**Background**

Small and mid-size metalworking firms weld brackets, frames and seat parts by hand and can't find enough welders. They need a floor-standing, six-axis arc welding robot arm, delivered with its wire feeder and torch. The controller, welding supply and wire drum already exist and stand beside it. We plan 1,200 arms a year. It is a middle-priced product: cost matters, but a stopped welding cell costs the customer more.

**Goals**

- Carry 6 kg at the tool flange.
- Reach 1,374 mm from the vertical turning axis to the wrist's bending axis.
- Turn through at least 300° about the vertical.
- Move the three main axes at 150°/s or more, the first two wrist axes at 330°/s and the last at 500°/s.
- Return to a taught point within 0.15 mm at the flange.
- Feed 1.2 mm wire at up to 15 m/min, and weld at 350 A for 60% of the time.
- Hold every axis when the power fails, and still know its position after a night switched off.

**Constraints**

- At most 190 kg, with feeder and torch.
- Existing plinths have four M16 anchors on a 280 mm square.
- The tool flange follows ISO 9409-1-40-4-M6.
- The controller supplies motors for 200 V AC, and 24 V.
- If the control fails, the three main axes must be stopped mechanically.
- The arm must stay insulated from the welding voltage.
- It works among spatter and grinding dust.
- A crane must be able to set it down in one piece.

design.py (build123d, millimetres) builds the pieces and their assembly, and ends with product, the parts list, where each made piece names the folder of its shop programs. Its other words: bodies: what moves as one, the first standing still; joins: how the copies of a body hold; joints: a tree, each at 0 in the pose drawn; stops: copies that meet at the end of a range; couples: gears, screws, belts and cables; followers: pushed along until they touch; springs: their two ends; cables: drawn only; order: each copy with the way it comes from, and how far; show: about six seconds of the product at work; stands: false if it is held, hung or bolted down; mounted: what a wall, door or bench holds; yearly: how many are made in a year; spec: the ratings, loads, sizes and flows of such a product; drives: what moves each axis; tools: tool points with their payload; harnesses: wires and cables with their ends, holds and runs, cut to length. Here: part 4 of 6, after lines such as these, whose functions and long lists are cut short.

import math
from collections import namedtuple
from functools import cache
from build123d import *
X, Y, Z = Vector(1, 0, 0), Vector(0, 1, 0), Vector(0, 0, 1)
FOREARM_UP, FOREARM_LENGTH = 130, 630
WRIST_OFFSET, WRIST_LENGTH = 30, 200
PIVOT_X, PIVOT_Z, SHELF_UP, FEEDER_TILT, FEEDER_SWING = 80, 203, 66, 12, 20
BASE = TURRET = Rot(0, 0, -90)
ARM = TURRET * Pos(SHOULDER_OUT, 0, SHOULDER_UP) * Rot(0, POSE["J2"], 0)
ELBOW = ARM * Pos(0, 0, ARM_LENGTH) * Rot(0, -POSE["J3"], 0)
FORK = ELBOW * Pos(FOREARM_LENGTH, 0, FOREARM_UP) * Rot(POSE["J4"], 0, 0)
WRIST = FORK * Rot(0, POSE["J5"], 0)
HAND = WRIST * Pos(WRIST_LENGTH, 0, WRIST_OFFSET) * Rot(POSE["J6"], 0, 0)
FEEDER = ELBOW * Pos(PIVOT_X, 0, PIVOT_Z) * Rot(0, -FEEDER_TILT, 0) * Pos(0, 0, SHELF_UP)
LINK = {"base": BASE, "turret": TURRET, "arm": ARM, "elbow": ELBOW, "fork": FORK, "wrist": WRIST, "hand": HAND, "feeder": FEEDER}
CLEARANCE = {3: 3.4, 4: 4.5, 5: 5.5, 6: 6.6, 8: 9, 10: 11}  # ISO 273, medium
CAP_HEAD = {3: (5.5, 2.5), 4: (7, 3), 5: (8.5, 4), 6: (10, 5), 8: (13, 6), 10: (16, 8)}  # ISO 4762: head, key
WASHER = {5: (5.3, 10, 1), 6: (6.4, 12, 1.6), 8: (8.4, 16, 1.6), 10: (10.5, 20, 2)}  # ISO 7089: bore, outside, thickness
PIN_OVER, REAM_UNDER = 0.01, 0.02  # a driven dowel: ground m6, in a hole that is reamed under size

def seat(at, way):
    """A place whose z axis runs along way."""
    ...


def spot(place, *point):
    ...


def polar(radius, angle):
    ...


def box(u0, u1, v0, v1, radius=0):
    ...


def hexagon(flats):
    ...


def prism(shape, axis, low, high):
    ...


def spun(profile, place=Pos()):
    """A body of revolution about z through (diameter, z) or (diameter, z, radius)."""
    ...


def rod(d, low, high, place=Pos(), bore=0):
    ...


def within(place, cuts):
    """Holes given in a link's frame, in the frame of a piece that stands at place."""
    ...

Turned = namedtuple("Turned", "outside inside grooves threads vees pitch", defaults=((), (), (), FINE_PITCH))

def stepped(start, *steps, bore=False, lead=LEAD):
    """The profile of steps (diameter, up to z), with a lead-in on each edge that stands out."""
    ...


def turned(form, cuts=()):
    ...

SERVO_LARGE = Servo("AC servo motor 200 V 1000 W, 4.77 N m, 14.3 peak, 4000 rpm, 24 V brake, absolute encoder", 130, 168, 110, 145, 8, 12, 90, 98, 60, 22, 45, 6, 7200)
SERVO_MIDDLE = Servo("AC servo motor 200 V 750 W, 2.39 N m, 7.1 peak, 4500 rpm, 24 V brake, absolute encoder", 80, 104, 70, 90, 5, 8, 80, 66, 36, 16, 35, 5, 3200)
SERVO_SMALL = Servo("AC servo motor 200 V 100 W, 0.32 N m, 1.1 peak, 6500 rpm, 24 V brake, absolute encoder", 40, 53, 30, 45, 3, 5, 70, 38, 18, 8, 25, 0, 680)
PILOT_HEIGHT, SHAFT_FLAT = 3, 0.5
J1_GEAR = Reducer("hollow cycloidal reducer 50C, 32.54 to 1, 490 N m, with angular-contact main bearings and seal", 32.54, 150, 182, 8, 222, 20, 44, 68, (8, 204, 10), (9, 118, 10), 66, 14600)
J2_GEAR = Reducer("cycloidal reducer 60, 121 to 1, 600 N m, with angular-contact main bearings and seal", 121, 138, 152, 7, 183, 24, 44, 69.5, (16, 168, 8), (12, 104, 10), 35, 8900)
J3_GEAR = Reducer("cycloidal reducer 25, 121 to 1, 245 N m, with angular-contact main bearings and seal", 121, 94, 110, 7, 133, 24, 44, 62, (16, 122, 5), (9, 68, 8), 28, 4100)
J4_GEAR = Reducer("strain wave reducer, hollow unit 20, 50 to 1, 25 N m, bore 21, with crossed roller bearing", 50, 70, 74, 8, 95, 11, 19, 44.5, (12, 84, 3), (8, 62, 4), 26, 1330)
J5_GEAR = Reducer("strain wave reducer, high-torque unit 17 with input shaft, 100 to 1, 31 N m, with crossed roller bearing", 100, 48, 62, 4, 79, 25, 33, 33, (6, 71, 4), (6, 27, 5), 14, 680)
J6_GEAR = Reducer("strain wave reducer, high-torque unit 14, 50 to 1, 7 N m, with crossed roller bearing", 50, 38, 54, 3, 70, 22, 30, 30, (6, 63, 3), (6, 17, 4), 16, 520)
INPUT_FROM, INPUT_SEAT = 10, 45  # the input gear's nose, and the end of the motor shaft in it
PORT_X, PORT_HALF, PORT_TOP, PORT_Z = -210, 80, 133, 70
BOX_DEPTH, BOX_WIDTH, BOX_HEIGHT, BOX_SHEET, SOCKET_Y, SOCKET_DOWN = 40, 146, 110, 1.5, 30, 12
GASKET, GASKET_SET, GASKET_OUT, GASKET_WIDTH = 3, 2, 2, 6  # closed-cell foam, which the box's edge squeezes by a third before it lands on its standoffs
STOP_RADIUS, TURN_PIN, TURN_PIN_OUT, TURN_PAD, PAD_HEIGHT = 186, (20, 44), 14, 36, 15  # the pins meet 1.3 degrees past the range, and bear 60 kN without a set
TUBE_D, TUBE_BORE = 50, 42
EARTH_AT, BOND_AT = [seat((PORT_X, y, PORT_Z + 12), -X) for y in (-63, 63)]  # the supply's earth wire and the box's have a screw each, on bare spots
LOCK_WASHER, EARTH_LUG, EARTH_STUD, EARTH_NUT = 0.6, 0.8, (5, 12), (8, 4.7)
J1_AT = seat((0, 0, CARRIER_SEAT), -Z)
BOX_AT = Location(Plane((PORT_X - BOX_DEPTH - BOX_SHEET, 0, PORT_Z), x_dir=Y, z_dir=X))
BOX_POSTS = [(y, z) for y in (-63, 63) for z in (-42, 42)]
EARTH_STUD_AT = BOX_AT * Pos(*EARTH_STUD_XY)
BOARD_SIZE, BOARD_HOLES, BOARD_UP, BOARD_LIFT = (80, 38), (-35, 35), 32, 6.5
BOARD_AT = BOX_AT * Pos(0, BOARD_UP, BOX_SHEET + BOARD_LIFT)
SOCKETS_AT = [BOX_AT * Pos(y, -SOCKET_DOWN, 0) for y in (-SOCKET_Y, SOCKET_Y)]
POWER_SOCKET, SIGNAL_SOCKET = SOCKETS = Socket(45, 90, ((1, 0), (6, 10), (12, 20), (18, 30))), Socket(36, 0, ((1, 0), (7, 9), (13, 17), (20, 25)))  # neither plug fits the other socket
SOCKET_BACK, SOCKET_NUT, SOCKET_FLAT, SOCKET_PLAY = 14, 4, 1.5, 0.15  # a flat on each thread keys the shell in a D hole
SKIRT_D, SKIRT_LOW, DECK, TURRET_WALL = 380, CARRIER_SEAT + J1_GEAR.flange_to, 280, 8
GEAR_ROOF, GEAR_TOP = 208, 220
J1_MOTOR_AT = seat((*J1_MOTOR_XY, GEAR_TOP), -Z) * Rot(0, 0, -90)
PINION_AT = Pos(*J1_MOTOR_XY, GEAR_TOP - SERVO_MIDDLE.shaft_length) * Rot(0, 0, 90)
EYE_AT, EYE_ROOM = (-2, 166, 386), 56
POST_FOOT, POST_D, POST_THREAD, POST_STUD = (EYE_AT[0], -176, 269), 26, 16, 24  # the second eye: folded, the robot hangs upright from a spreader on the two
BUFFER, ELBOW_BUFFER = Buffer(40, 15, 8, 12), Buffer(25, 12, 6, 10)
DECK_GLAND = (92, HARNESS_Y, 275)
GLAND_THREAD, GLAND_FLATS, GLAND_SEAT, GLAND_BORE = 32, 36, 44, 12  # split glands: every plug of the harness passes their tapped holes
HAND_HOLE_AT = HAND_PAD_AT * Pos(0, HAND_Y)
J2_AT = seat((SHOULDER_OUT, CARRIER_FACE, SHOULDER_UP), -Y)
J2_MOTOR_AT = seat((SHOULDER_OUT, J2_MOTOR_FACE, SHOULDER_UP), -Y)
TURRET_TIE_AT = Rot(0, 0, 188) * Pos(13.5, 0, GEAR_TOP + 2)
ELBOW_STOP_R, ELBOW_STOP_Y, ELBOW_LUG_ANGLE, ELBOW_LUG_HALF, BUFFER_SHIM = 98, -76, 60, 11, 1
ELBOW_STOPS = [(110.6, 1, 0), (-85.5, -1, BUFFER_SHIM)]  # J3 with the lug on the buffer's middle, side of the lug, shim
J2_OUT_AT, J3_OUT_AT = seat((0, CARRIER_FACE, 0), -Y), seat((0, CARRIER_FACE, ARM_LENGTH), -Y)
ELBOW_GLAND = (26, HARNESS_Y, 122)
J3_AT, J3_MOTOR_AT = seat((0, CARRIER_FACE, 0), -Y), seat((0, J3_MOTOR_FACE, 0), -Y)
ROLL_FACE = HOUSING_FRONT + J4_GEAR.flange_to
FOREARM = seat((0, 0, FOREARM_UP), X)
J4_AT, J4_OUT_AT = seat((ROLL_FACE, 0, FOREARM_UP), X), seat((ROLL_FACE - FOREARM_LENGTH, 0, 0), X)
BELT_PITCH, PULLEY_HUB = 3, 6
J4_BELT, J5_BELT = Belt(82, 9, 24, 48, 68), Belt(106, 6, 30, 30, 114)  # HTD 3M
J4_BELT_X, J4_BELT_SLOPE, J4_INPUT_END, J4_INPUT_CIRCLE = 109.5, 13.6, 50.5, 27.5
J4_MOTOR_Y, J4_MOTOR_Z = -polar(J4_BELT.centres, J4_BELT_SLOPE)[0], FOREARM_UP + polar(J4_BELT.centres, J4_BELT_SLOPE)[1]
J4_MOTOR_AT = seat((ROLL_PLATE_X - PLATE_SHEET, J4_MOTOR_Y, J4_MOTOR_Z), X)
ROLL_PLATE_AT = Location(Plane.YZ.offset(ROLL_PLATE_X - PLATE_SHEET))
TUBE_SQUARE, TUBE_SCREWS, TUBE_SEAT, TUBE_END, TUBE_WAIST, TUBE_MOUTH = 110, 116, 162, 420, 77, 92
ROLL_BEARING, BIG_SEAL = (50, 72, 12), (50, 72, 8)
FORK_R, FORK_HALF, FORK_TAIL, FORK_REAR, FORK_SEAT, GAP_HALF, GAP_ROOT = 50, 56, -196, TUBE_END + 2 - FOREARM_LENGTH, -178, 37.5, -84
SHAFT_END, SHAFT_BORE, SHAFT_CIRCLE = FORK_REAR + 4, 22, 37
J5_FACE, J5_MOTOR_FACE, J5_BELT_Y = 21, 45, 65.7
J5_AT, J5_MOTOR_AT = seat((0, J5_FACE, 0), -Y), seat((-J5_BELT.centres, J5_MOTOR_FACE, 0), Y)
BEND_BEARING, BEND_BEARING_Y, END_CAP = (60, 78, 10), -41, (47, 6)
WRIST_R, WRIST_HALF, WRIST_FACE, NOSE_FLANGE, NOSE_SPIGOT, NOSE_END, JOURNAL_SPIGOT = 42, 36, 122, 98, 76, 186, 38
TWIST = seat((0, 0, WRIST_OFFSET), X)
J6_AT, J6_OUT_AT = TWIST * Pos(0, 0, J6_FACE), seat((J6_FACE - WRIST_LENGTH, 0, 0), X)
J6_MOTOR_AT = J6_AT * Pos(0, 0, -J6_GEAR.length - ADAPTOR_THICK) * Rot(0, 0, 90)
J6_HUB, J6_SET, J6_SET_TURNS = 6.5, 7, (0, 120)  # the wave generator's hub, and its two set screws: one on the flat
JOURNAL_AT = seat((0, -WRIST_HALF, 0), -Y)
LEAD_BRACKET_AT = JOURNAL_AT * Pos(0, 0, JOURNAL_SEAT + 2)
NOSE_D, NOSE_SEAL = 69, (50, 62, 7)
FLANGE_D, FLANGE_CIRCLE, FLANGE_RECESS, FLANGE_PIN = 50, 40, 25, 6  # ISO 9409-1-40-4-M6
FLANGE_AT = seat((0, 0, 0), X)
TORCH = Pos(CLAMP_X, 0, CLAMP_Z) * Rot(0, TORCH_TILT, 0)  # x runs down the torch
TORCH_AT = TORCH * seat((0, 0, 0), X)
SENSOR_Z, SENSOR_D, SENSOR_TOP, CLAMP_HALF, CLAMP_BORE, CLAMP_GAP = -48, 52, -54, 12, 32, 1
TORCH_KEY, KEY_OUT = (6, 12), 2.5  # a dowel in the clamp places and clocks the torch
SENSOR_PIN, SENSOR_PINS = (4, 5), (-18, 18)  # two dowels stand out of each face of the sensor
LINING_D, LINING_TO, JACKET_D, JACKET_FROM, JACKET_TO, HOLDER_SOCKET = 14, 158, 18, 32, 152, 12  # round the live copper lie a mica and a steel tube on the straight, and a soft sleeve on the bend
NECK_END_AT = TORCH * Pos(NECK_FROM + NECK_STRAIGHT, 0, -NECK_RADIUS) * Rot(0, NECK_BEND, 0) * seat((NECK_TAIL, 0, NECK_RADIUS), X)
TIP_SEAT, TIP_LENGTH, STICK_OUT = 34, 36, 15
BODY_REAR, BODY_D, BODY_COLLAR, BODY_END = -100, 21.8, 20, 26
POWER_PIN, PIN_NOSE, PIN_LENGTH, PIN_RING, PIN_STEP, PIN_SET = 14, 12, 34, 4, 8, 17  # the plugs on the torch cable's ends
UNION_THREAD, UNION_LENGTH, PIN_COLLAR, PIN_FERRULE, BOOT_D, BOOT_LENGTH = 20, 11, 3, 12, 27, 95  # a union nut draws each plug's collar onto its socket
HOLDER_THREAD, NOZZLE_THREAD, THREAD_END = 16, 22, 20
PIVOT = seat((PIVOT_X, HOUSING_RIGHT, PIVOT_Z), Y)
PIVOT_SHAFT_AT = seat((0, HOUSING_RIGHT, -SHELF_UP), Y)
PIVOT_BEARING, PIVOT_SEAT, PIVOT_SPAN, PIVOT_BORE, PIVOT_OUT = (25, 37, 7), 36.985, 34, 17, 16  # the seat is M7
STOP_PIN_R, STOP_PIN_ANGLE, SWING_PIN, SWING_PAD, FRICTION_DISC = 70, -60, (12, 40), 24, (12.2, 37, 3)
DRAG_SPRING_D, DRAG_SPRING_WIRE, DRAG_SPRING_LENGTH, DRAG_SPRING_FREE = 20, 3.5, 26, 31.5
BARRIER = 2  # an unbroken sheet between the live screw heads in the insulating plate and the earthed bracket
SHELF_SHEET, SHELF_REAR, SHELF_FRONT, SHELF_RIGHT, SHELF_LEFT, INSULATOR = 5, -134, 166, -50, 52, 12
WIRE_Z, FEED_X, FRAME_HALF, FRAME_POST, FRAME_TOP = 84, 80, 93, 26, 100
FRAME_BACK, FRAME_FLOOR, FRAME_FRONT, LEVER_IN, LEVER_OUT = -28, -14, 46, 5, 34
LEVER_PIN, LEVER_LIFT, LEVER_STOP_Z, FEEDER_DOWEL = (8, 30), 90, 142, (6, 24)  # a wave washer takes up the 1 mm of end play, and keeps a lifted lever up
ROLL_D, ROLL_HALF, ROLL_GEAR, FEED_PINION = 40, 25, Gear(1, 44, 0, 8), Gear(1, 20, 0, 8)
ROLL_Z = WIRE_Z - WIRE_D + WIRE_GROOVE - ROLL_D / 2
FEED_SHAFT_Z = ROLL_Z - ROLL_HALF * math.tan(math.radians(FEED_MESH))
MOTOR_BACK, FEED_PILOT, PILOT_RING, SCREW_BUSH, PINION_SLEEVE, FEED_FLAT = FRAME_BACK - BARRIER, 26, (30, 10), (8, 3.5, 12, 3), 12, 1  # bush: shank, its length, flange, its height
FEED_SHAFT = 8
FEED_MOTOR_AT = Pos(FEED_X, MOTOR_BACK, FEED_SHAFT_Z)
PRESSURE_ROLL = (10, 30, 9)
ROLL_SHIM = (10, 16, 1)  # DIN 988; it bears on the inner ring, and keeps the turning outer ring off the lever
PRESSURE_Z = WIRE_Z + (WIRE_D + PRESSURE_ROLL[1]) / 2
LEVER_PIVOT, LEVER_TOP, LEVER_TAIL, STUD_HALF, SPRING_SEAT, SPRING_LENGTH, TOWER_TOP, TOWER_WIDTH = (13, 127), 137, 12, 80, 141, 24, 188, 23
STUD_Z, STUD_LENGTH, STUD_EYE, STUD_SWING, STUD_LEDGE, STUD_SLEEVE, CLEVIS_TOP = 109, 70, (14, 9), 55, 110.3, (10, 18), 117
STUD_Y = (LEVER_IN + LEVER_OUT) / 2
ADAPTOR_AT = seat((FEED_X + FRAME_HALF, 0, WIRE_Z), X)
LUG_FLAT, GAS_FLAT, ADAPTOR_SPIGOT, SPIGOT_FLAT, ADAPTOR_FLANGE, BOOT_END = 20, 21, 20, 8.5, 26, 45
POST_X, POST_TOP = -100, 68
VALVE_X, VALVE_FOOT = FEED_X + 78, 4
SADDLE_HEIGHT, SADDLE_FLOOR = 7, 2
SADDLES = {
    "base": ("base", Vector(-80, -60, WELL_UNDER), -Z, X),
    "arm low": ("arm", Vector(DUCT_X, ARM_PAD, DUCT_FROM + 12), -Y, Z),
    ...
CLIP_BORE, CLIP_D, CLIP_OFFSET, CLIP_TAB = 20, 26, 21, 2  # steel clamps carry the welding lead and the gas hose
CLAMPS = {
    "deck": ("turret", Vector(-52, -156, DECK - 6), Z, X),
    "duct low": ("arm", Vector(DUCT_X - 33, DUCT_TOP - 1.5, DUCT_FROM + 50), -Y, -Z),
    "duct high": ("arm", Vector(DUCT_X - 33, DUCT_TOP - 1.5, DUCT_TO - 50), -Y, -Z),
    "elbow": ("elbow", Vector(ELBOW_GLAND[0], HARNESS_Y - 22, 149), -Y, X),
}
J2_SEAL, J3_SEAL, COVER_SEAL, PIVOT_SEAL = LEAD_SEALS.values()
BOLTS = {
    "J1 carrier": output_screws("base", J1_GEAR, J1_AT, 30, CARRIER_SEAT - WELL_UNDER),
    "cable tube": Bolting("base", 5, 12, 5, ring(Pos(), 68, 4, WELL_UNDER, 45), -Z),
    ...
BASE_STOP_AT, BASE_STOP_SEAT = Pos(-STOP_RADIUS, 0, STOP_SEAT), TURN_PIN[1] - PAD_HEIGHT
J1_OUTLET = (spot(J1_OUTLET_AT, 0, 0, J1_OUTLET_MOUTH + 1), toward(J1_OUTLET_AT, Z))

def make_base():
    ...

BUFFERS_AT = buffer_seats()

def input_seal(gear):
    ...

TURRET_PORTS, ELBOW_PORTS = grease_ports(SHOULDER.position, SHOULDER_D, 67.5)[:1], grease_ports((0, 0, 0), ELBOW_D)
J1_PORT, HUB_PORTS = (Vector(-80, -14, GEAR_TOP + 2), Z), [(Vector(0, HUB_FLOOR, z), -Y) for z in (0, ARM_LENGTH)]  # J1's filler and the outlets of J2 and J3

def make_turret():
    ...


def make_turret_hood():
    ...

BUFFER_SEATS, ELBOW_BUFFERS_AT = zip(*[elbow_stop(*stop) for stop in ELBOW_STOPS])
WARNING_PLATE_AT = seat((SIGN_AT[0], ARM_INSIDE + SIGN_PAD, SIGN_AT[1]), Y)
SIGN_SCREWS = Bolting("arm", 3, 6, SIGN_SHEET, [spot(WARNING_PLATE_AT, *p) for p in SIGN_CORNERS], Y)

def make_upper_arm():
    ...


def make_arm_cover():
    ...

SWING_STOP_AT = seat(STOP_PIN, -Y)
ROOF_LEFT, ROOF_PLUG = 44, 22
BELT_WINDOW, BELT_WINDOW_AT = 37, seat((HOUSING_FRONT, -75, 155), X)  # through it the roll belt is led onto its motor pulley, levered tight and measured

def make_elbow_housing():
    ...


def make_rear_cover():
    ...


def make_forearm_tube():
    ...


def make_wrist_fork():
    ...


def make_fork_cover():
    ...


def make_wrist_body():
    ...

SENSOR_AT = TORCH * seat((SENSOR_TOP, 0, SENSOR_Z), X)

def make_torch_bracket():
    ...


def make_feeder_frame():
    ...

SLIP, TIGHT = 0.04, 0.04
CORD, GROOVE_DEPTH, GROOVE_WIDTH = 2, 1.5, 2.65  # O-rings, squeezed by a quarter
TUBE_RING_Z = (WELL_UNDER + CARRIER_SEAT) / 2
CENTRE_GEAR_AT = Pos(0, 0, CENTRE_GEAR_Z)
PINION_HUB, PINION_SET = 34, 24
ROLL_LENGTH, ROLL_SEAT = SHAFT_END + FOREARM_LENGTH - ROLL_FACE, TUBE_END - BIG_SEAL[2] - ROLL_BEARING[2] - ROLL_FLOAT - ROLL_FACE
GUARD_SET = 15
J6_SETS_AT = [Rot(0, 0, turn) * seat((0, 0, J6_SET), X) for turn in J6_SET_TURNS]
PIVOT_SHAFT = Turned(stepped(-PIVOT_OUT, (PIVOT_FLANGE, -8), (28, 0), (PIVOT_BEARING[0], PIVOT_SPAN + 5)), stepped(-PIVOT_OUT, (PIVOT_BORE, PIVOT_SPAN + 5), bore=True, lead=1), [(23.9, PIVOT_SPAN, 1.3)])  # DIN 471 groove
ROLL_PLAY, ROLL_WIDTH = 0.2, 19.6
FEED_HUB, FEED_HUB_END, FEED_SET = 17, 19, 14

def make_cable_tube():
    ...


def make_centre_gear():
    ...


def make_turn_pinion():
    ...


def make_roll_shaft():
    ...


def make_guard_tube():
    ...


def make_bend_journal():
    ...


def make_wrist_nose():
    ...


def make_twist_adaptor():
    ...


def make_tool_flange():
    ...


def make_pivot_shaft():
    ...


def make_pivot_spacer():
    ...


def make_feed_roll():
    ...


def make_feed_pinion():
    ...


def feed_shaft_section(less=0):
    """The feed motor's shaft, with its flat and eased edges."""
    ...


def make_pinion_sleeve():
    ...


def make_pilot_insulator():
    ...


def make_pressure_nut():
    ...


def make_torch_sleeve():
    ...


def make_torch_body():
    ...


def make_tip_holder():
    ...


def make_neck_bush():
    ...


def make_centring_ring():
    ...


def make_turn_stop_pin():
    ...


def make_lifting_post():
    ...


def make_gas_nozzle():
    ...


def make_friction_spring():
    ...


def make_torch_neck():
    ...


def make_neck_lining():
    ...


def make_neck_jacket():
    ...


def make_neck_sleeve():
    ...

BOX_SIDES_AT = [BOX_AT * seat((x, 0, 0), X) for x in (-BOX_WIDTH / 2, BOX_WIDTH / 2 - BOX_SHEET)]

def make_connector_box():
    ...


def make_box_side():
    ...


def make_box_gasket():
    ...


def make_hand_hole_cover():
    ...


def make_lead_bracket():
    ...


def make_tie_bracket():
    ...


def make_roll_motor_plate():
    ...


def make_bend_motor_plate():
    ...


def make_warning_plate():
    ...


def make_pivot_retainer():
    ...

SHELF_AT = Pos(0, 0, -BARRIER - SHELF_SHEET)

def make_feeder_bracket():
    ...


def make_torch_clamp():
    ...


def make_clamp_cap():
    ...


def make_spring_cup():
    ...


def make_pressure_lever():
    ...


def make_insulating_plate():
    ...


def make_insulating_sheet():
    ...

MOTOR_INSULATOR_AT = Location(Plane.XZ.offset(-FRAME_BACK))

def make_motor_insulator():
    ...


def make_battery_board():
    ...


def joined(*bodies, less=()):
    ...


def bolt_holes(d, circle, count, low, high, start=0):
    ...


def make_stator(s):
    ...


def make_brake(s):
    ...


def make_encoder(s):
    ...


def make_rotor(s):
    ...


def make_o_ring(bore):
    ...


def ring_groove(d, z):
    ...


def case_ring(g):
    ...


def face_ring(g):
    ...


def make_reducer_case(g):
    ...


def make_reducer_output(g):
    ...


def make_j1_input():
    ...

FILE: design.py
def make_input_gear(g, s):
    end = -INPUT_SEAT - s.shaft_length + 6
    return joined(rod(g.hub, end, -INPUT_FROM), less=[rod(s.shaft, end, -INPUT_SEAT), rod(CLEARANCE[6], end, 0), prism(box(0, s.shaft / 2 + 2.3, -s.key / 2, s.key / 2), "z", end, -INPUT_SEAT)])


def make_j4_input():
    return joined(rod(J4_GEAR.hub, -J4_INPUT_END, 1), rod(34, -J4_INPUT_END, -J4_GEAR.length - 0.4), less=[rod(21, -J4_INPUT_END, 1), bolt_holes(3, J4_INPUT_CIRCLE, 6, -J4_INPUT_END, 4.5 - J4_INPUT_END)])


def make_j5_input():
    return joined(rod(J5_GEAR.hub, -J5_GEAR.length - 1, -12), rod(8, -49, -12), less=[prism(box(4 - SHAFT_FLAT, 8, -4, 4), "z", -49, -J5_GEAR.length - 1)])


J6_HUB_TAPS = [J6_AT.inverse() * J6_MOTOR_AT * place for place in J6_SETS_AT]


def make_j6_input():
    back = -J6_GEAR.length - J6_HUB
    return joined(rod(J6_GEAR.hub, back, -12), less=[rod(SERVO_SMALL.shaft, back, -14.5), *[rod(3, 0, J6_GEAR.hub, place) for place in J6_HUB_TAPS]])


# ---------------------------------------------------------------- bought: belts and pulleys, with the belt's middle on z = 0
def pulley_r(teeth):
    return teeth * BELT_PITCH / (2 * math.pi) - 0.38


def toothed_rim(teeth, width):
    r, half = pulley_r(teeth), width / 2 + 0.7
    with BuildPart() as rim:
        with BuildSketch(Plane.XY.offset(-half)):
            Circle(r)
            with PolarLocations(r - 0.3, teeth):
                Circle(0.95, mode=Mode.SUBTRACT)
        extrude(amount=2 * half)
        add([rod(2 * r + 4, z, z + 1) for z in (-half - 1, half)])
    return rim.part


def set_screw_level(belt):
    return -belt.width / 2 - 1.7 - PULLEY_HUB / 2


@cache
def make_pulley(belt):
    level = set_screw_level(belt)
    return joined(toothed_rim(belt.small, belt.width), rod(20, level - PULLEY_HUB / 2, 0), less=[rod(8, -20, 20), rod(3, 0, 10, seat((0, 0, level), X))])


def make_roll_pulley():
    floor = ROLL_FACE - J4_INPUT_END - J4_BELT_X
    return joined(toothed_rim(J4_BELT.large, J4_BELT.width), less=[rod(21, -10, 10), rod(34, floor, 10), rod(36, -10, floor - BOLTS["J4 pulley"].grip), bolt_holes(CLEARANCE[3], J4_INPUT_CIRCLE, 6, -10, 10)])


def make_belt(belt):
    def loop(over):
        a, b = pulley_r(belt.large) + over, pulley_r(belt.small) + over
        turn = math.degrees(math.acos((a - b) / belt.centres))
        near, far = [Vector(polar(a, t)) for t in (turn, 180, -turn)], [Vector(polar(b, t)) + X * belt.centres for t in (-turn, 0, turn)]
        return Wire([Edge.make_three_point_arc(*near), Edge.make_line(near[2], far[0]), Edge.make_three_point_arc(*far), Edge.make_line(far[2], near[0])])
    return prism(Face(loop(1.2), [loop(0)]), "z", -belt.width / 2, belt.width / 2)


# ---------------------------------------------------------------- bought: bearings, seals and fasteners
@cache
def make_inner_ring(size):
    bore, outside, width = size
    return rod(bore + 0.32 * (outside - bore), 0, width, bore=bore)


@cache
def make_outer_ring(size):
    bore, outside, width = size
    return rod(outside, 0, width, bore=bore + 0.32 * (outside - bore) + 0.1)


@cache
def make_roll_shim():
    bore, outside, thickness = ROLL_SHIM
    return rod(outside, 0, thickness, bore=bore)


def ball_row(size, play=0):
    """The balls that keep a floating outer ring on its inner ring, as one torus"""
    bore, outside, width = size
    with BuildPart() as balls:
        with Locations((0, 0, width / 2)):
            Torus(bore / 2 + 0.2 * (outside - bore), 0.13 * (outside - bore) + play)
    return balls.part


def make_fixed_ring(size):
    return joined(make_inner_ring(size), ball_row(size))


def make_floating_ring(size):
    return joined(make_outer_ring(size), less=[ball_row(size, 0.05)])


@cache
def make_seal(size):
    shaft, outside, width = size
    return spun([(shaft, width / 2), (shaft + 2, 0), (outside, 0), (outside, width), (outside - 3, width), (outside - 3, 1.5), (shaft + 4, 1.5), (shaft + 3, width - 2), (shaft, width - 2)])


@cache
def make_screw(m, length):
    head, key = CAP_HEAD[m]
    return joined(spun([(0, -length), (m, -length), (m, 0), (head, 0), (head, 0.9 * m), (head - 0.2 * m, m), (0, m)]), less=[prism(hexagon(key), "z", m / 2, m)])


@cache
def make_button_screw():
    m, length = SIGN_SCREWS.m, SIGN_SCREWS.length
    return joined(spun([(0, -length), (m, -length), (m, 0), (1.9 * m, 0), (1.9 * m, 0.25), (1.3 * m, 0.55 * m, 1.4), (0, 0.55 * m)]), less=[prism(hexagon(2), "z", 0.6, m)])


@cache
def make_set_screw(m, length):
    return joined(rod(m, -length, 0), less=[prism(hexagon(m / 2), "z", -0.4 * m, 0)])


@cache
def make_dowel(d, length, over=0):
    return spun([(0, 0), *stepped(0, (d + over, length), lead=d / 10), (0, length)])


SHOULDER_SCREWS = {8: (6, 11, 13, 5.5, 4), 10: (8, 13, 16, 7, 5), 12: (10, 16, 18, 9, 6)}  # ISO 7379: thread, its length, head, its height, key


@cache
def make_shoulder_screw(d, length):
    m, thread, head, high, key = SHOULDER_SCREWS[d]
    return joined(rod(m, -thread, 0), rod(d - SLIP, 0, length), rod(head, length, length + high), less=[prism(hexagon(key), "z", length + 2, length + high)])


@cache
def make_lock_washer():
    bore, outside, _ = WASHER[5]
    return joined(rod(outside, 0, LOCK_WASHER, bore=bore), less=[[Rot(0, 0, turn) * prism(box(3.8, 6, -0.6, 0.6), "z", 0, LOCK_WASHER) for turn in range(0, 360, 45)]])


def make_earth_stud():
    m, length = EARTH_STUD
    return spun([(0, 0), (m, 0), (m, length - 0.6), (m - 1.2, length), (0, length)])


def make_earth_nut():
    flats, high = EARTH_NUT
    return joined(prism(hexagon(flats), "z", 0, high), less=[rod(EARTH_STUD[0], 0, high)])


@cache
def make_screw_bush():
    shank, length, flange, high = SCREW_BUSH
    return joined(rod(flange, -high, 0), rod(shank - 0.2, -high - length, 0), less=[rod(5.2, -high - length, 0)])


def make_box_standoff():
    return joined(prism(hexagon(8), "z", 0, BOX_DEPTH), rod(5, -8, 0), less=[rod(5, BOX_DEPTH - 11, BOX_DEPTH)])


def make_board_standoff():
    return rod(4.2, 0, BOX_SHEET + BOARD_LIFT, bore=3)


def make_eye_bolt():
    with BuildPart() as eye:
        add(spun([(0, -20.5), (12, -20.5), (12, 0), (30, 0), (30, 4), (20, 10), (0, 10)]))
        with Locations((0, 0, 27.5)):
            Torus(21, 6, rotation=(90, 0, 0))
    return eye.part


def make_stop_pad(d, pin, height=PAD_HEIGHT):
    return rod(d, 0, height, bore=pin[0] - 0.5)


@cache
def make_buffer(b):
    return spun([(0, -b.stud), (b.m, -b.stud), (b.m, 0), (b.d, 0), (b.d, b.height, b.height / 5), (0, b.height)])


def make_pressure_stud():
    across, (eye, width) = seat((0, 0, 0), Y), STUD_EYE
    return joined(rod(6, 0, STUD_LENGTH), rod(eye, -width / 2, width / 2, across), less=[rod(FEEDER_DOWEL[0] + 0.05, -width, width, across)])


def make_gland():
    """Two halves on a film hinge, which snap shut round the finished harness and its slit grommet, and are then screwed in."""
    d = GLAND_THREAD
    return joined(spun([(0, -8), (d, -8), (d, 20, 6), (0, 20)]), prism(hexagon(GLAND_FLATS), "z", 0, 10), less=[rod(GLAND_BORE, -8, 20), prism(box(-0.1, 0.1, -d, GLAND_FLATS / 2 - 1), "z", -8, 20)])


def make_lead_seal(s):
    tight, flange = s.hole + 2, s.hole + 6
    return joined(spun([(s.bore, -s.length), (s.hole - 1, -s.length), (tight, 2 - s.length), (tight, 0), (flange, 0), (flange, 2.5, 1), (s.bore, 2.5)]), less=[prism(box(0, flange, -0.05, 0.05), "z", -s.length, 3)])


def make_panel_socket(s):
    """It comes on the harness and goes through the box from inside."""
    d, flange = s.thread, BOX_SHEET + 3
    return joined(spun([(0, -8), (d - 7, -8), (d - 7, -20), (d - 2, -20), (d - 2, -7), (d, -7), (d, BOX_SHEET), (d + 7, BOX_SHEET), (d + 7, flange), (d - 4, flange), (d - 4, SOCKET_BACK), (0, SOCKET_BACK)]),
                  Rot(0, 0, s.key) * prism(box(d / 2 - 5.5, d / 2 - 3, -1.5, 1.5), "z", -19, -8), less=[prism(box(d / 2 - SOCKET_FLAT, d, -d, d), "z", -20, BOX_SHEET)])


def make_socket_nut(s):
    return joined(Rot(0, 0, 30) * prism(hexagon(s.thread + 5), "z", -SOCKET_NUT, 0), less=[rod(s.thread, -SOCKET_NUT, 0)])


def make_circlip():
    low, high = PIVOT_SPAN, PIVOT_SPAN + 1.2
    return joined(rod(28.6, low, high, bore=PIVOT_SHAFT.grooves[0][0]), less=[prism(box(0, 20, -1.5, 1.5), "z", low, high)])


# ---------------------------------------------------------------- bought: welding equipment
PANCAKE_AT = seat((-8, 0, 32), -Y)
FEED_SOCKET = spot(PANCAKE_AT, 0, 0, 70)


def make_feed_motor():
    taps = [rod(5, 0, 14, seat(Vector(p) - FEED_MOTOR_AT.position, -Y)) for p in BOLTS["feed motor"].points]
    return joined(prism(box(-38, 38, -26, 64, 14), "y", -24, 0), rod(FEED_PILOT - SLIP, 0, 6, seat((0, 0, 0), Y)), spun([(0, 20), (116, 20, 3), (116, 48, 8), (48, 52), (46, 70, 4), (0, 70)], PANCAKE_AT),
                  less=[rod(8.1, -16, 6, seat((0, 0, 0), Y)), rod(24, -16, -8, seat((0, 0, 0), Y)), taps])


def make_feed_shaft():
    return joined(rod(FEED_SHAFT, -15.7, 12), rod(23, -15.7, -8.3), prism(feed_shaft_section(SLIP / 2), "z", 12, 33))


def make_gas_valve():
    foot = MOTOR_BACK - VALVE_FOOT
    vents = [prism(box(y, y + 3, 112, 142), "x", VALVE_X + 16, VALVE_X + 20) for y in range(-66, -36, 8)]
    return joined(prism(box(VALVE_X - 12, VALVE_X + 12, 38, 100, 3), "y", foot, MOTOR_BACK), prism(box(VALVE_X - 15, VALVE_X + 15, 76, 104, 2), "y", -68, foot),
                  prism(box(VALVE_X - 20, VALVE_X + 20, 104, 152, 4), "y", -74, foot + 1), less=[vents, [rod(SCREW_BUSH[0], 0, BARRIER + VALVE_FOOT, seat(p, -Y)) for p in BOLTS["valve"].points]])


def make_hose_fitting():
    return joined(rod(5, -5, 0), prism(hexagon(13), "z", 0, 6), rod(12.6, 6, 17), less=[rod(2.5, -5, 17)])


def make_straightener():
    line = seat((POST_X, 0, WIRE_Z), X)
    rolls = [joined(rod(19, 0, 7), rod(8, 7, 11)).moved(seat((POST_X + x, 10, WIRE_Z + z), Y)) for x, z in ((-24, 16), (0, 6), (24, 16))]
    return joined(prism(box(POST_X - 30, POST_X + 30, -12, 36, 3), "z", POST_TOP, POST_TOP + 8), prism(box(POST_X - 38, POST_X + 38, POST_TOP + 4, WIRE_Z + 30, 4), "y", -12, 10), rolls,
                  rod(14, WIRE_Z + 30, WIRE_Z + 42, Pos(POST_X, 0)), spun([(0, -95), (14, -95), (20, -75), (20, -38), (12, -38), (12, 60), (7, 80), (0, 80)], line),
                  less=[rod(3, -95, 80, line), [rod(CLEARANCE[5], 0, 8, Pos(*p)) for p in BOLTS["straightener"].points]])


def sensor_taps():
    return within(SENSOR_AT, BOLTS["sensor top"].taps() + BOLTS["sensor foot"].taps())


def make_shock_sensor():
    length = -SENSOR_TOP - CLAMP_HALF
    bellows = [(SENSOR_D - (10, 2)[k % 2], 13 + 3 * k) for k in range(5)]
    pins = [Pos(z, 0, -SENSOR_PIN[1]) * make_dowel(SENSOR_PIN[0], length + 2 * SENSOR_PIN[1]) for z in SENSOR_PINS]
    return joined(spun([(0, 0), (SENSOR_D, 0), (SENSOR_D, 12), *bellows, (SENSOR_D, 27), (SENSOR_D, length), (0, length)]), pins, less=[[rod(6, -c.depth, 0, Location(Plane(c.at, z_dir=c.way))) for c in sensor_taps()]])


def make_contact_tip():
    flats = [prism(box(3.5 * side, 5 * side, -4, 4), "z", 3, 12) for side in (-1, 1)]
    return joined(spun([(1.4, -5), (4, -8), (6, -8), (6, 0), (8, 0), (8, TIP_LENGTH - 12), (5, TIP_LENGTH), (1.4, TIP_LENGTH)]), less=[flats])


@cache
def make_power_pin():
    """The set screw on its flat keeps it from turning; its collar carries the current."""
    return joined(spun([(6, 0), *stepped(0, (PIN_NOSE - SLIP, PIN_STEP + 2.5), (POWER_PIN - SLIP, PIN_LENGTH), (UNION_THREAD - 1.2, PIN_LENGTH + PIN_COLLAR), (16, PIN_LENGTH + PIN_FERRULE), lead=0.3), (6, PIN_LENGTH + PIN_FERRULE)]),
                  less=[ring_groove(PIN_NOSE, PIN_RING), prism(box(POWER_PIN / 2 - 1, POWER_PIN, -5, 5), "z", PIN_SET - 4, PIN_SET + 4)])


@cache
def make_union_nut():
    low, shoulder = PIN_LENGTH - UNION_LENGTH + 3, PIN_LENGTH + PIN_COLLAR
    return joined(prism(hexagon(24), "z", low, shoulder + 3), less=[rod(UNION_THREAD, low, shoulder), rod(16.2, low, shoulder + 3)])


@cache
def make_cable_boot():
    end = PIN_LENGTH + PIN_FERRULE
    return spun([(16, end - 5), (BOOT_D, end - 5), (BOOT_D, end + 20), (23, end + BOOT_LENGTH), (20, end + BOOT_LENGTH), (20, end), (16, end)])


def make_terminal_boot():
    return spun([(46, ADAPTOR_FLANGE), (54, ADAPTOR_FLANGE), (54, BOOT_END, 8), (26.4, BOOT_END), (26.4, BOOT_END - 12), (34, BOOT_END - 12), (34, BOOT_END - 4), (46, BOOT_END - 4, 4)])


def make_nozzle_bush():
    low = -HOLDER_SOCKET - 9  # its skirt laps over the neck's sleeve
    form = Turned(stepped(low, (25, 4), (NOZZLE_THREAD, THREAD_END), lead=0.3), stepped(low, (19.3, 2), (16.5, 5), (HOLDER_THREAD, THREAD_END), bore=True, lead=0.3))
    return joined(turned(form), less=[[prism(box(11 * side, 14 * side, -8, 8), "z", -6, 2) for side in (-1, 1)]])


# Cloth wraps: the bore at the last tie, and (diameter, z) from tie to tie
WRAP_BORE = 28
TORCH_WRAP = (BODY_D, [[(46, -262), (60, -250), (52, -236), (44, -226)], [(44, -226), (68, -200), (74, -176), (72, -156)], [(72, -156), (80, -132), (62, -104), (38, -82)], [(38, -82), (38, -72), (35, -62)]])
FEEDER_WRAP = (20, [[(62, BOOT_END), (79, 60), (78, 76), (68, 92)], [(68, 92), (74, 116), (66, 146), (52, 168)], [(52, 168), (66, 196), (60, 232), (44, 262)], [(44, 262), (48, 272), (46, 284)]])

def make_wrap(wrap):
    bore, lumps = wrap
    with BuildPart() as cloth:
        with BuildSketch(Plane.XZ):
            with BuildLine():
                folds = [Spline(*[(d / 2, z) for d, z in lump]) for lump in lumps]
                Polyline(folds[-1] @ 1, (bore / 2, lumps[-1][-1][1]), (bore / 2, lumps[-1][0][1]), (WRAP_BORE / 2, lumps[-1][0][1]), (WRAP_BORE / 2, lumps[0][0][1]), folds[0] @ 0)
            make_face()
        revolve(axis=Axis.Z)
        for lump in lumps[1:]:  # ties
            add(rod(lump[0][0] + 4, lump[0][1] - 2, lump[0][1] + 2, bore=WRAP_BORE + 4))
    return cloth.part


# ---------------------------------------------------------------- assembly
def screws(m, length):
    return [LINK[b.link] * Location(Plane(p, z_dir=b.way)) * make_screw(m, length) for b in BOLTS.values() if (b.m, b.length) == (m, length) for p in b.heads()]


def washers(m):
    bore, outside, thickness = WASHER[m]
    return [LINK[b.link] * seat(p, b.way) * rod(outside, 0, thickness, bore=bore) for b in BOLTS.values() if b.washer and b.m == m for p in b.seats()]


def saddle_at(name):
    link, foot, up, along = (SADDLES | CLAMPS)[name]
    return LINK[link] * Location(Plane(foot, x_dir=along, z_dir=up))


def lead_seal(s):
    return LINK[s.link] * s.at * make_lead_seal(s)


def make_cable_saddle():
    return joined(prism(box(-9, 9, -6, 6, 2), "z", 0, SADDLE_HEIGHT), less=[rod(CLEARANCE[4], 0, SADDLE_HEIGHT), rod(8, SADDLE_FLOOR, SADDLE_HEIGHT), prism(box(-3, 3, 3, 5), "y", -6, 6)])


def make_cable_clamp():
    loop = seat((0, CLIP_OFFSET, CLIP_D / 2), X)
    return joined(prism(box(-7.5, 7.5, -7.5, CLIP_OFFSET + 3, 3), "z", 0, CLIP_TAB), rod(CLIP_D - 0.4, -9, 9, loop), less=[rod(CLIP_BORE, -9, 9, loop), rod(CLEARANCE[6], 0, CLIP_TAB)])


def on_flat(place, level, length, flat=SHAFT_FLAT):
    """The place of a set screw that bears on the flat of an 8 mm shaft."""
    return place * seat((4 - flat + length, 0, level), X)


def feed_roll_at(side):
    line = math.degrees(math.atan2(FEED_SHAFT_Z - ROLL_Z, side * ROLL_HALF))
    return FEEDER * seat((FEED_X + side * ROLL_HALF, FRAME_FLOOR + ROLL_PLAY, ROLL_Z), Y) * Rot(0, 0, line + 180 + (line * FEED_PINION.teeth + 180) / ROLL_GEAR.teeth)


SIDES = (1, -1)
MIDDLE_MOTORS = [TURRET * J1_MOTOR_AT, ELBOW * J3_MOTOR_AT]
SMALL_MOTORS = [ELBOW * J4_MOTOR_AT, FORK * J5_MOTOR_AT, WRIST * J6_MOTOR_AT]
ROLL_PULLEY_AT, ROLL_DRIVE_AT = ELBOW * FOREARM * Pos(0, 0, J4_BELT_X), ELBOW * seat((J4_BELT_X, J4_MOTOR_Y, J4_MOTOR_Z), X)
BEND_PULLEYS_AT = [FORK * seat((x, J5_BELT_Y, 0), Y) for x in (-J5_BELT.centres, 0)]
ROLL_BEARING_AT = ELBOW * J4_AT * Pos(0, 0, ROLL_SEAT)
BEND_BEARING_AT = FORK * seat((0, BEND_BEARING_Y, 0), -Y)
PIVOT_BEARINGS_AT = [ELBOW * PIVOT * Pos(0, 0, z) for z in (0, PIVOT_SPAN - PIVOT_BEARING[2])]
FEED_PINION_AT = FEEDER * seat((FEED_X, FRAME_FLOOR + ROLL_PLAY, FEED_SHAFT_Z), Y)
PRESSURE_ROLLS_AT = [FEEDER * seat((FEED_X + side * ROLL_HALF, LEVER_IN - ROLL_SHIM[2] - PRESSURE_ROLL[2], PRESSURE_Z), Y) for side in SIDES]
STUDS_AT = [FEEDER * Pos(FEED_X + side * STUD_HALF, STUD_Y, 0) for side in SIDES]
POWER_PINS_AT = [FEEDER * ADAPTOR_AT * Pos(0, 0, ADAPTOR_FLANGE), HAND * TORCH_AT * seat((0, 0, BODY_REAR + PIN_LENGTH), -Z)]
GAS_PORT_AT = FEEDER * ADAPTOR_AT * seat((GAS_FLAT, 0, 13), X)
DRAG_SPRING_AT = ELBOW * SWING_STOP_AT * Pos(0, 0, SWING_PIN[1] - DRAG_SPRING_LENGTH)
LEVERS_AT = [FEEDER * seat((FEED_X + side * LEVER_PIVOT[0], LEVER_IN, LEVER_PIVOT[1]), Y) for side in SIDES]

if __name__ == "__main__":
    lever, spring_cup, feed_roll, pressure_nut, fork_cover = make_pressure_lever(), make_spring_cup(), make_feed_roll(), make_pressure_nut(), make_fork_cover()
    assembly = Compound(children=[
        BASE * make_base(),  # Base-1
        *[BASE * place * make_lock_washer() for place in (EARTH_AT, BOND_AT, EARTH_STUD_AT * Pos(0, 0, BOX_SHEET))],  # Earth lock washer
        BASE * EARTH_STUD_AT * make_earth_stud(),  # Earth stud-1
        BASE * EARTH_STUD_AT * Pos(0, 0, BOX_SHEET + LOCK_WASHER + EARTH_LUG) * make_earth_nut(),  # Earth nut-1
        BASE * make_cable_tube(),  # Cable tube-1
        BASE * BOX_AT * make_connector_box(),  # Connector box-1
        *[BASE * place * make_box_side() for place in BOX_SIDES_AT],  # Box side
        BASE * BOX_AT * Pos(0, 0, BOX_SHEET + BOX_DEPTH - GASKET) * make_box_gasket(),  # Box gasket-1
        *[BASE * seat((PORT_X, y, PORT_Z + z), -X) * make_box_standoff() for y, z in BOX_POSTS],  # Box standoff
        BASE * SOCKETS_AT[0] * make_panel_socket(POWER_SOCKET),  # Panel socket-1
        BASE * SOCKETS_AT[1] * make_panel_socket(SIGNAL_SOCKET),  # Signal socket-1
        BASE * SOCKETS_AT[0] * make_socket_nut(POWER_SOCKET),  # Socket nut-1
        BASE * SOCKETS_AT[1] * make_socket_nut(SIGNAL_SOCKET),  # Signal socket nut-1
        *[BASE * BOARD_AT * Pos(x, 0, -BOX_SHEET - BOARD_LIFT) * make_board_standoff() for x in BOARD_HOLES],  # Board standoff
        BASE * BOARD_AT * make_battery_board(),  # Battery board-1
        BASE * BASE_STOP_AT * make_stop_pad(TURN_PAD, TURN_PIN),  # Stop pad-1
        BASE * J1_AT * make_reducer_output(J1_GEAR),  # J1 carrier-1
        TURRET * J1_AT * make_reducer_case(J1_GEAR),  # J1 reducer case-1
        TURRET * J1_AT * case_ring(J1_GEAR),  # J1 case O-ring-1
        BASE * J1_AT * face_ring(J1_GEAR),  # J1 carrier O-ring-1
        BASE * Pos(0, 0, TUBE_RING_Z) * make_o_ring(TUBE_D - 2 * GROOVE_DEPTH),  # Tube O-ring-1
        TURRET * J2_AT * case_ring(J2_GEAR),  # J2 case O-ring-1
        ELBOW * J3_AT * case_ring(J3_GEAR),  # J3 case O-ring-1
        *[ARM * place * face_ring(J2_GEAR) for place in (J2_OUT_AT, J3_OUT_AT)],  # Hub O-ring
        TURRET * J1_AT * make_j1_input(),  # J1 input sleeve-1
        TURRET * CENTRE_GEAR_AT * make_centre_gear(),  # Centre gear-1
        TURRET * PINION_AT * make_turn_pinion(),  # Turn pinion-1
        TURRET * PINION_AT * seat((0, SERVO_MIDDLE.shaft / 2 + 8, PINION_SET), Y) * make_set_screw(5, 8),  # Set screw M5-1
        TURRET * make_turret(),  # Turret-1
        TURRET * make_turret_hood(),  # Turret hood-1
        TURRET * HAND_HOLE_AT * make_hand_hole_cover(),  # Hand hole cover-1
        lead_seal(J2_SEAL),  # J2 lead seal-1
        lead_seal(J3_SEAL),  # J3 lead seal-1
        lead_seal(COVER_SEAL),  # Cover lead seal-1
        lead_seal(PIVOT_SEAL),  # Pivot lead seal-1
        TURRET * TURRET_TIE_AT * make_tie_bracket(),  # Tie bracket-1
        TURRET * Pos(*POST_FOOT) * make_lifting_post(),  # Lifting post-1
        *[TURRET * Pos(x, y, EYE_AT[2]) * make_eye_bolt() for x, y, _ in (EYE_AT, POST_FOOT)],  # Eye bolt
        *[TURRET * place * make_buffer(BUFFER) for place in BUFFERS_AT],  # Shoulder buffer
        *[place * make_turn_stop_pin() for place in (TURRET * Pos(STOP_RADIUS, 0, SKIRT_LOW - TURN_PIN_OUT), BASE * BASE_STOP_AT * Pos(0, 0, -BASE_STOP_SEAT))],  # Turn stop pin
        *[place * make_seal(BIG_SEAL) for place in (TURRET * seat((0, 0, GEAR_ROOF + BIG_SEAL[2]), -Z), ELBOW * seat((TUBE_END, 0, FOREARM_UP), -X))],  # Large seal
        *[place * make_gland() for place in (TURRET * Pos(*DECK_GLAND), ELBOW * seat(ELBOW_GLAND, -Z))],  # Cable gland
        *[link * Location(Plane(at - way, z_dir=way)) * make_set_screw(10, 8) for link, ports in ((TURRET, TURRET_PORTS), (ELBOW, ELBOW_PORTS), (TURRET, [J1_PORT]), (ARM, HUB_PORTS), (BASE, [J1_OUTLET])) for at, way in ports],  # Grease plug
        *[place * make_stator(SERVO_MIDDLE) for place in MIDDLE_MOTORS],  # Stator 750 W
        *[place * make_brake(SERVO_MIDDLE) for place in MIDDLE_MOTORS],  # Brake 750 W
        *[place * make_encoder(SERVO_MIDDLE) for place in MIDDLE_MOTORS],  # Encoder 750 W
        *[place * make_rotor(SERVO_MIDDLE) for place in MIDDLE_MOTORS],  # Rotor 750 W
        TURRET * J2_MOTOR_AT * make_stator(SERVO_LARGE),  # Stator 1000 W-1
        TURRET * J2_MOTOR_AT * make_brake(SERVO_LARGE),  # Brake 1000 W-1
        TURRET * J2_MOTOR_AT * make_encoder(SERVO_LARGE),  # Encoder 1000 W-1
        TURRET * J2_MOTOR_AT * make_rotor(SERVO_LARGE),  # Rotor 1000 W-1
        *[place * make_stator(SERVO_SMALL) for place in SMALL_MOTORS],  # Stator 100 W
        *[place * make_brake(SERVO_SMALL) for place in SMALL_MOTORS],  # Brake 100 W
        *[place * make_encoder(SERVO_SMALL) for place in SMALL_MOTORS],  # Encoder 100 W
        *[place * make_rotor(SERVO_SMALL) for place in SMALL_MOTORS],  # Rotor 100 W
        TURRET * J2_AT * make_reducer_case(J2_GEAR),  # J2 reducer case-1
        TURRET * J2_AT * make_input_gear(J2_GEAR, SERVO_LARGE),  # J2 input gear-1
        TURRET * J2_AT * Pos(0, 0, -J2_GEAR.length - 9) * make_seal(input_seal(J2_GEAR)),  # J2 input seal-1
        ARM * J2_OUT_AT * make_reducer_output(J2_GEAR),  # J2 carrier-1
        ARM * make_upper_arm(),  # Upper arm-1
        ARM * make_arm_cover(),  # Arm cover-1
        ARM * WARNING_PLATE_AT * make_warning_plate(),  # Warning plate-1
        *[ARM * seat(p, Y) * make_button_screw() for p in SIGN_SCREWS.heads()],  # Plate screw
        *[ARM * place * Pos(0, 0, shim) * make_buffer(ELBOW_BUFFER) for place, (_, _, shim) in zip(ELBOW_BUFFERS_AT, ELBOW_STOPS)],  # Elbow buffer
        ARM * ELBOW_BUFFERS_AT[1] * rod(ELBOW_BUFFER.d, 0, BUFFER_SHIM, bore=WASHER[6][0]),  # Buffer shim-1
        ARM * J3_OUT_AT * make_reducer_output(J3_GEAR),  # J3 carrier-1
        ELBOW * J3_AT * make_reducer_case(J3_GEAR),  # J3 reducer case-1
        ELBOW * J3_AT * make_input_gear(J3_GEAR, SERVO_MIDDLE),  # J3 input gear-1
        ELBOW * J3_AT * Pos(0, 0, -J3_GEAR.length - 9) * make_seal(input_seal(J3_GEAR)),  # J3 input seal-1
        ELBOW * make_elbow_housing(),  # Elbow housing-1
        ELBOW * make_rear_cover(),  # Rear cover-1
        ELBOW * seat((PIVOT_X, ROOF_LEFT, PIVOT_Z), -Y) * rod(ROOF_PLUG, 0, 7),  # Roof plug-1
        ELBOW * BELT_WINDOW_AT * rod(BELT_WINDOW, -7, 0),  # Belt plug-1
        ELBOW * J4_AT * make_reducer_case(J4_GEAR),  # J4 reducer case-1
        ELBOW * J4_AT * make_j4_input(),  # J4 wave generator-1
        FORK * J4_OUT_AT * make_reducer_output(J4_GEAR),  # J4 output-1
        ROLL_PULLEY_AT * make_roll_pulley(),  # Roll pulley-1
        ROLL_DRIVE_AT * make_pulley(J4_BELT),  # Roll motor pulley-1
        ROLL_PULLEY_AT * Rot(0, 0, 90 - J4_BELT_SLOPE) * make_belt(J4_BELT),  # Roll belt-1
        ELBOW * ROLL_PLATE_AT * make_roll_motor_plate(),  # Roll motor plate-1
        ELBOW * make_forearm_tube(),  # Forearm tube-1
        FORK * J4_OUT_AT * make_roll_shaft(),  # Roll shaft-1
        FORK * J4_OUT_AT * make_guard_tube(),  # Guard tube-1
        FORK * J4_OUT_AT * seat((SHAFT_BORE / 2 + TIGHT + 6, 0, GUARD_SET), X) * make_set_screw(3, 6),  # Guard tube set screw-1
        ROLL_BEARING_AT * make_floating_ring(ROLL_BEARING),  # Roll bearing outer-1
        ROLL_BEARING_AT * make_fixed_ring(ROLL_BEARING),  # Roll bearing inner-1
        FORK * make_wrist_fork(),  # Wrist fork-1
        *[FORK * Rot(turn, 0, 0) * fork_cover for turn in (0, 180)],  # Fork cover
        FORK * seat((GAP_ROOT, 0, 0), -X) * rod(END_CAP[0], 0, END_CAP[1]),  # End cap-1
        FORK * J5_MOTOR_AT * make_bend_motor_plate(),  # Bend motor plate-1
        *[place * make_pulley(J5_BELT) for place in BEND_PULLEYS_AT],  # Bend pulley
        BEND_PULLEYS_AT[0] * make_belt(J5_BELT),  # Bend belt-1
        *[on_flat(place, set_screw_level(belt), 6) * make_set_screw(3, 6) for place, belt in zip([ROLL_DRIVE_AT, *BEND_PULLEYS_AT], (J4_BELT, J5_BELT, J5_BELT))],  # Set screw M3
        FORK * J5_AT * make_reducer_case(J5_GEAR),  # J5 reducer case-1
        FORK * J5_AT * make_j5_input(),  # J5 wave generator-1
        WRIST * J5_AT * make_reducer_output(J5_GEAR),  # J5 output-1
        BEND_BEARING_AT * make_floating_ring(BEND_BEARING),  # Bend bearing outer-1
        BEND_BEARING_AT * make_fixed_ring(BEND_BEARING),  # Bend bearing inner-1
        WRIST * JOURNAL_AT * make_bend_journal(),  # Bend journal-1
        WRIST * LEAD_BRACKET_AT * make_lead_bracket(),  # Lead bracket-1
        WRIST * make_wrist_body(),  # Wrist body-1
        WRIST * TWIST * make_wrist_nose(),  # Wrist nose-1
        WRIST * J6_MOTOR_AT * make_twist_adaptor(),  # Twist adaptor-1
        WRIST * J6_AT * make_reducer_case(J6_GEAR),  # J6 reducer case-1
        WRIST * J6_AT * make_j6_input(),  # J6 wave generator-1
        *[WRIST * J6_MOTOR_AT * place * Pos(0, 0, SERVO_SMALL.shaft / 2 - flat + 4) * make_set_screw(3, 4) for place, flat in zip(J6_SETS_AT, (SHAFT_FLAT, 0))],  # Hub set screw
        WRIST * seat((NOSE_END, 0, WRIST_OFFSET), -X) * make_seal(NOSE_SEAL),  # Nose seal-1
        HAND * J6_OUT_AT * make_reducer_output(J6_GEAR),  # J6 output-1
        HAND * FLANGE_AT * make_tool_flange(),  # Tool flange-1
        HAND * FLANGE_AT * Pos(FLANGE_CIRCLE / 2, 0, -6) * make_dowel(FLANGE_PIN, 12),  # Flange pin-1
        HAND * make_torch_bracket(),  # Torch bracket-1
        HAND * FLANGE_AT * make_centring_ring(),  # Centring ring-1
        HAND * SENSOR_AT * make_shock_sensor(),  # Shock sensor-1
        HAND * TORCH * make_torch_clamp(),  # Torch clamp-1
        HAND * TORCH * make_clamp_cap(),  # Clamp cap-1
        HAND * TORCH * Pos(0, 0, KEY_OUT - TORCH_KEY[1] - CLAMP_BORE / 2) * make_dowel(*TORCH_KEY, PIN_OVER),  # Torch key-1
        HAND * TORCH_AT * make_torch_sleeve(),  # Torch sleeve-1
        HAND * TORCH_AT * make_torch_body(),  # Torch body-1
        HAND * TORCH * make_torch_neck(),  # Torch neck-1
        HAND * TORCH_AT * make_neck_lining(),  # Neck lining-1
        HAND * TORCH_AT * make_neck_jacket(),  # Neck jacket-1
        HAND * TORCH * make_neck_sleeve(),  # Neck sleeve-1
        HAND * TORCH_AT * make_neck_bush(),  # Neck bush-1
        HAND * NECK_END_AT * make_tip_holder(),  # Tip holder-1
        HAND * NECK_END_AT * make_nozzle_bush(),  # Nozzle bush-1
        HAND * NECK_END_AT * make_gas_nozzle(),  # Gas nozzle-1
        HAND * NECK_END_AT * Pos(0, 0, TIP_SEAT) * make_contact_tip(),  # Contact tip-1
        HAND * TORCH_AT * make_wrap(TORCH_WRAP),  # Torch spatter sleeve-1
        *[place * make_outer_ring(PIVOT_BEARING) for place in PIVOT_BEARINGS_AT],  # Pivot bearing outer
        *[place * make_inner_ring(PIVOT_BEARING) for place in PIVOT_BEARINGS_AT],  # Pivot bearing inner
        ELBOW * PIVOT * Pos(0, 0, -BOLTS["retainer"].grip) * make_pivot_retainer(),  # Pivot retainer-1
        ELBOW * SWING_STOP_AT * make_shoulder_screw(*SWING_PIN),  # Swing stop pin-1
        ELBOW * SWING_STOP_AT * Pos(0, 0, FRICTION_DISC[2] + 0.25) * make_stop_pad(SWING_PAD, SWING_PIN, SHELF_SHEET - 0.5),  # Swing stop pad-1
        *[ELBOW * SWING_STOP_AT * Pos(0, 0, z) * rod(FRICTION_DISC[1], 0, FRICTION_DISC[2], bore=FRICTION_DISC[0]) for z in (0, FRICTION_DISC[2] + SHELF_SHEET)],  # Friction disc
        DRAG_SPRING_AT * Pos(0, 0, -3) * rod(37, 0, 3, bore=13),  # Thrust washer-1
        DRAG_SPRING_AT * make_friction_spring(),  # Friction spring-1
        FEEDER * PIVOT_SHAFT_AT * make_pivot_shaft(),  # Pivot shaft-1
        FEEDER * PIVOT_SHAFT_AT * make_pivot_spacer(),  # Pivot spacer-1
        FEEDER * PIVOT_SHAFT_AT * make_circlip(),  # Circlip-1
        FEEDER * SHELF_AT * make_feeder_bracket(),  # Feeder bracket-1
        FEEDER * make_insulating_plate(),  # Insulating plate-1
        FEEDER * Pos(0, 0, -BARRIER) * make_insulating_sheet(),  # Insulating sheet-1
        FEEDER * make_feeder_frame(),  # Feeder frame-1
        FEEDER * FEED_MOTOR_AT * make_feed_motor(),  # Feed motor-1
        FEEDER * seat(FEED_MOTOR_AT.position, Y) * make_feed_shaft(),  # Feed motor shaft-1
        FEED_PINION_AT * make_feed_pinion(),  # Feed pinion-1
        FEED_PINION_AT * make_pinion_sleeve(),  # Pinion sleeve-1
        on_flat(FEED_PINION_AT, FEED_SET, 6, FEED_FLAT) * make_set_screw(4, 6),  # Pinion set screw-1
        FEEDER * MOTOR_INSULATOR_AT * make_motor_insulator(),  # Motor insulator-1
        FEEDER * seat(FEED_MOTOR_AT.position, Y) * make_pilot_insulator(),  # Pilot insulator-1
        *[FEEDER * seat(p, BOLTS[name].way) * make_screw_bush() for name in ("feed motor", "valve") for p in BOLTS[name].seats()],  # Insulating bush
        *[feed_roll_at(side) * feed_roll for side in SIDES],  # Feed roll

        *[feed_roll_at(side) * rod(14, 1.8, 17.8, bore=10.02) for side in SIDES],  # Roll bush
        *[feed_roll_at(side) * Pos(0, 0, -ROLL_PLAY) * make_shoulder_screw(10, 20) for side in SIDES],  # Roll axle
        *[FEEDER * Pos(FEED_X, STUD_Y) * Rot(0, 0, turn) * lever for turn in (0, 180)],  # Pressure lever
        *[place * make_shoulder_screw(*LEVER_PIN) for place in LEVERS_AT],  # Lever pin
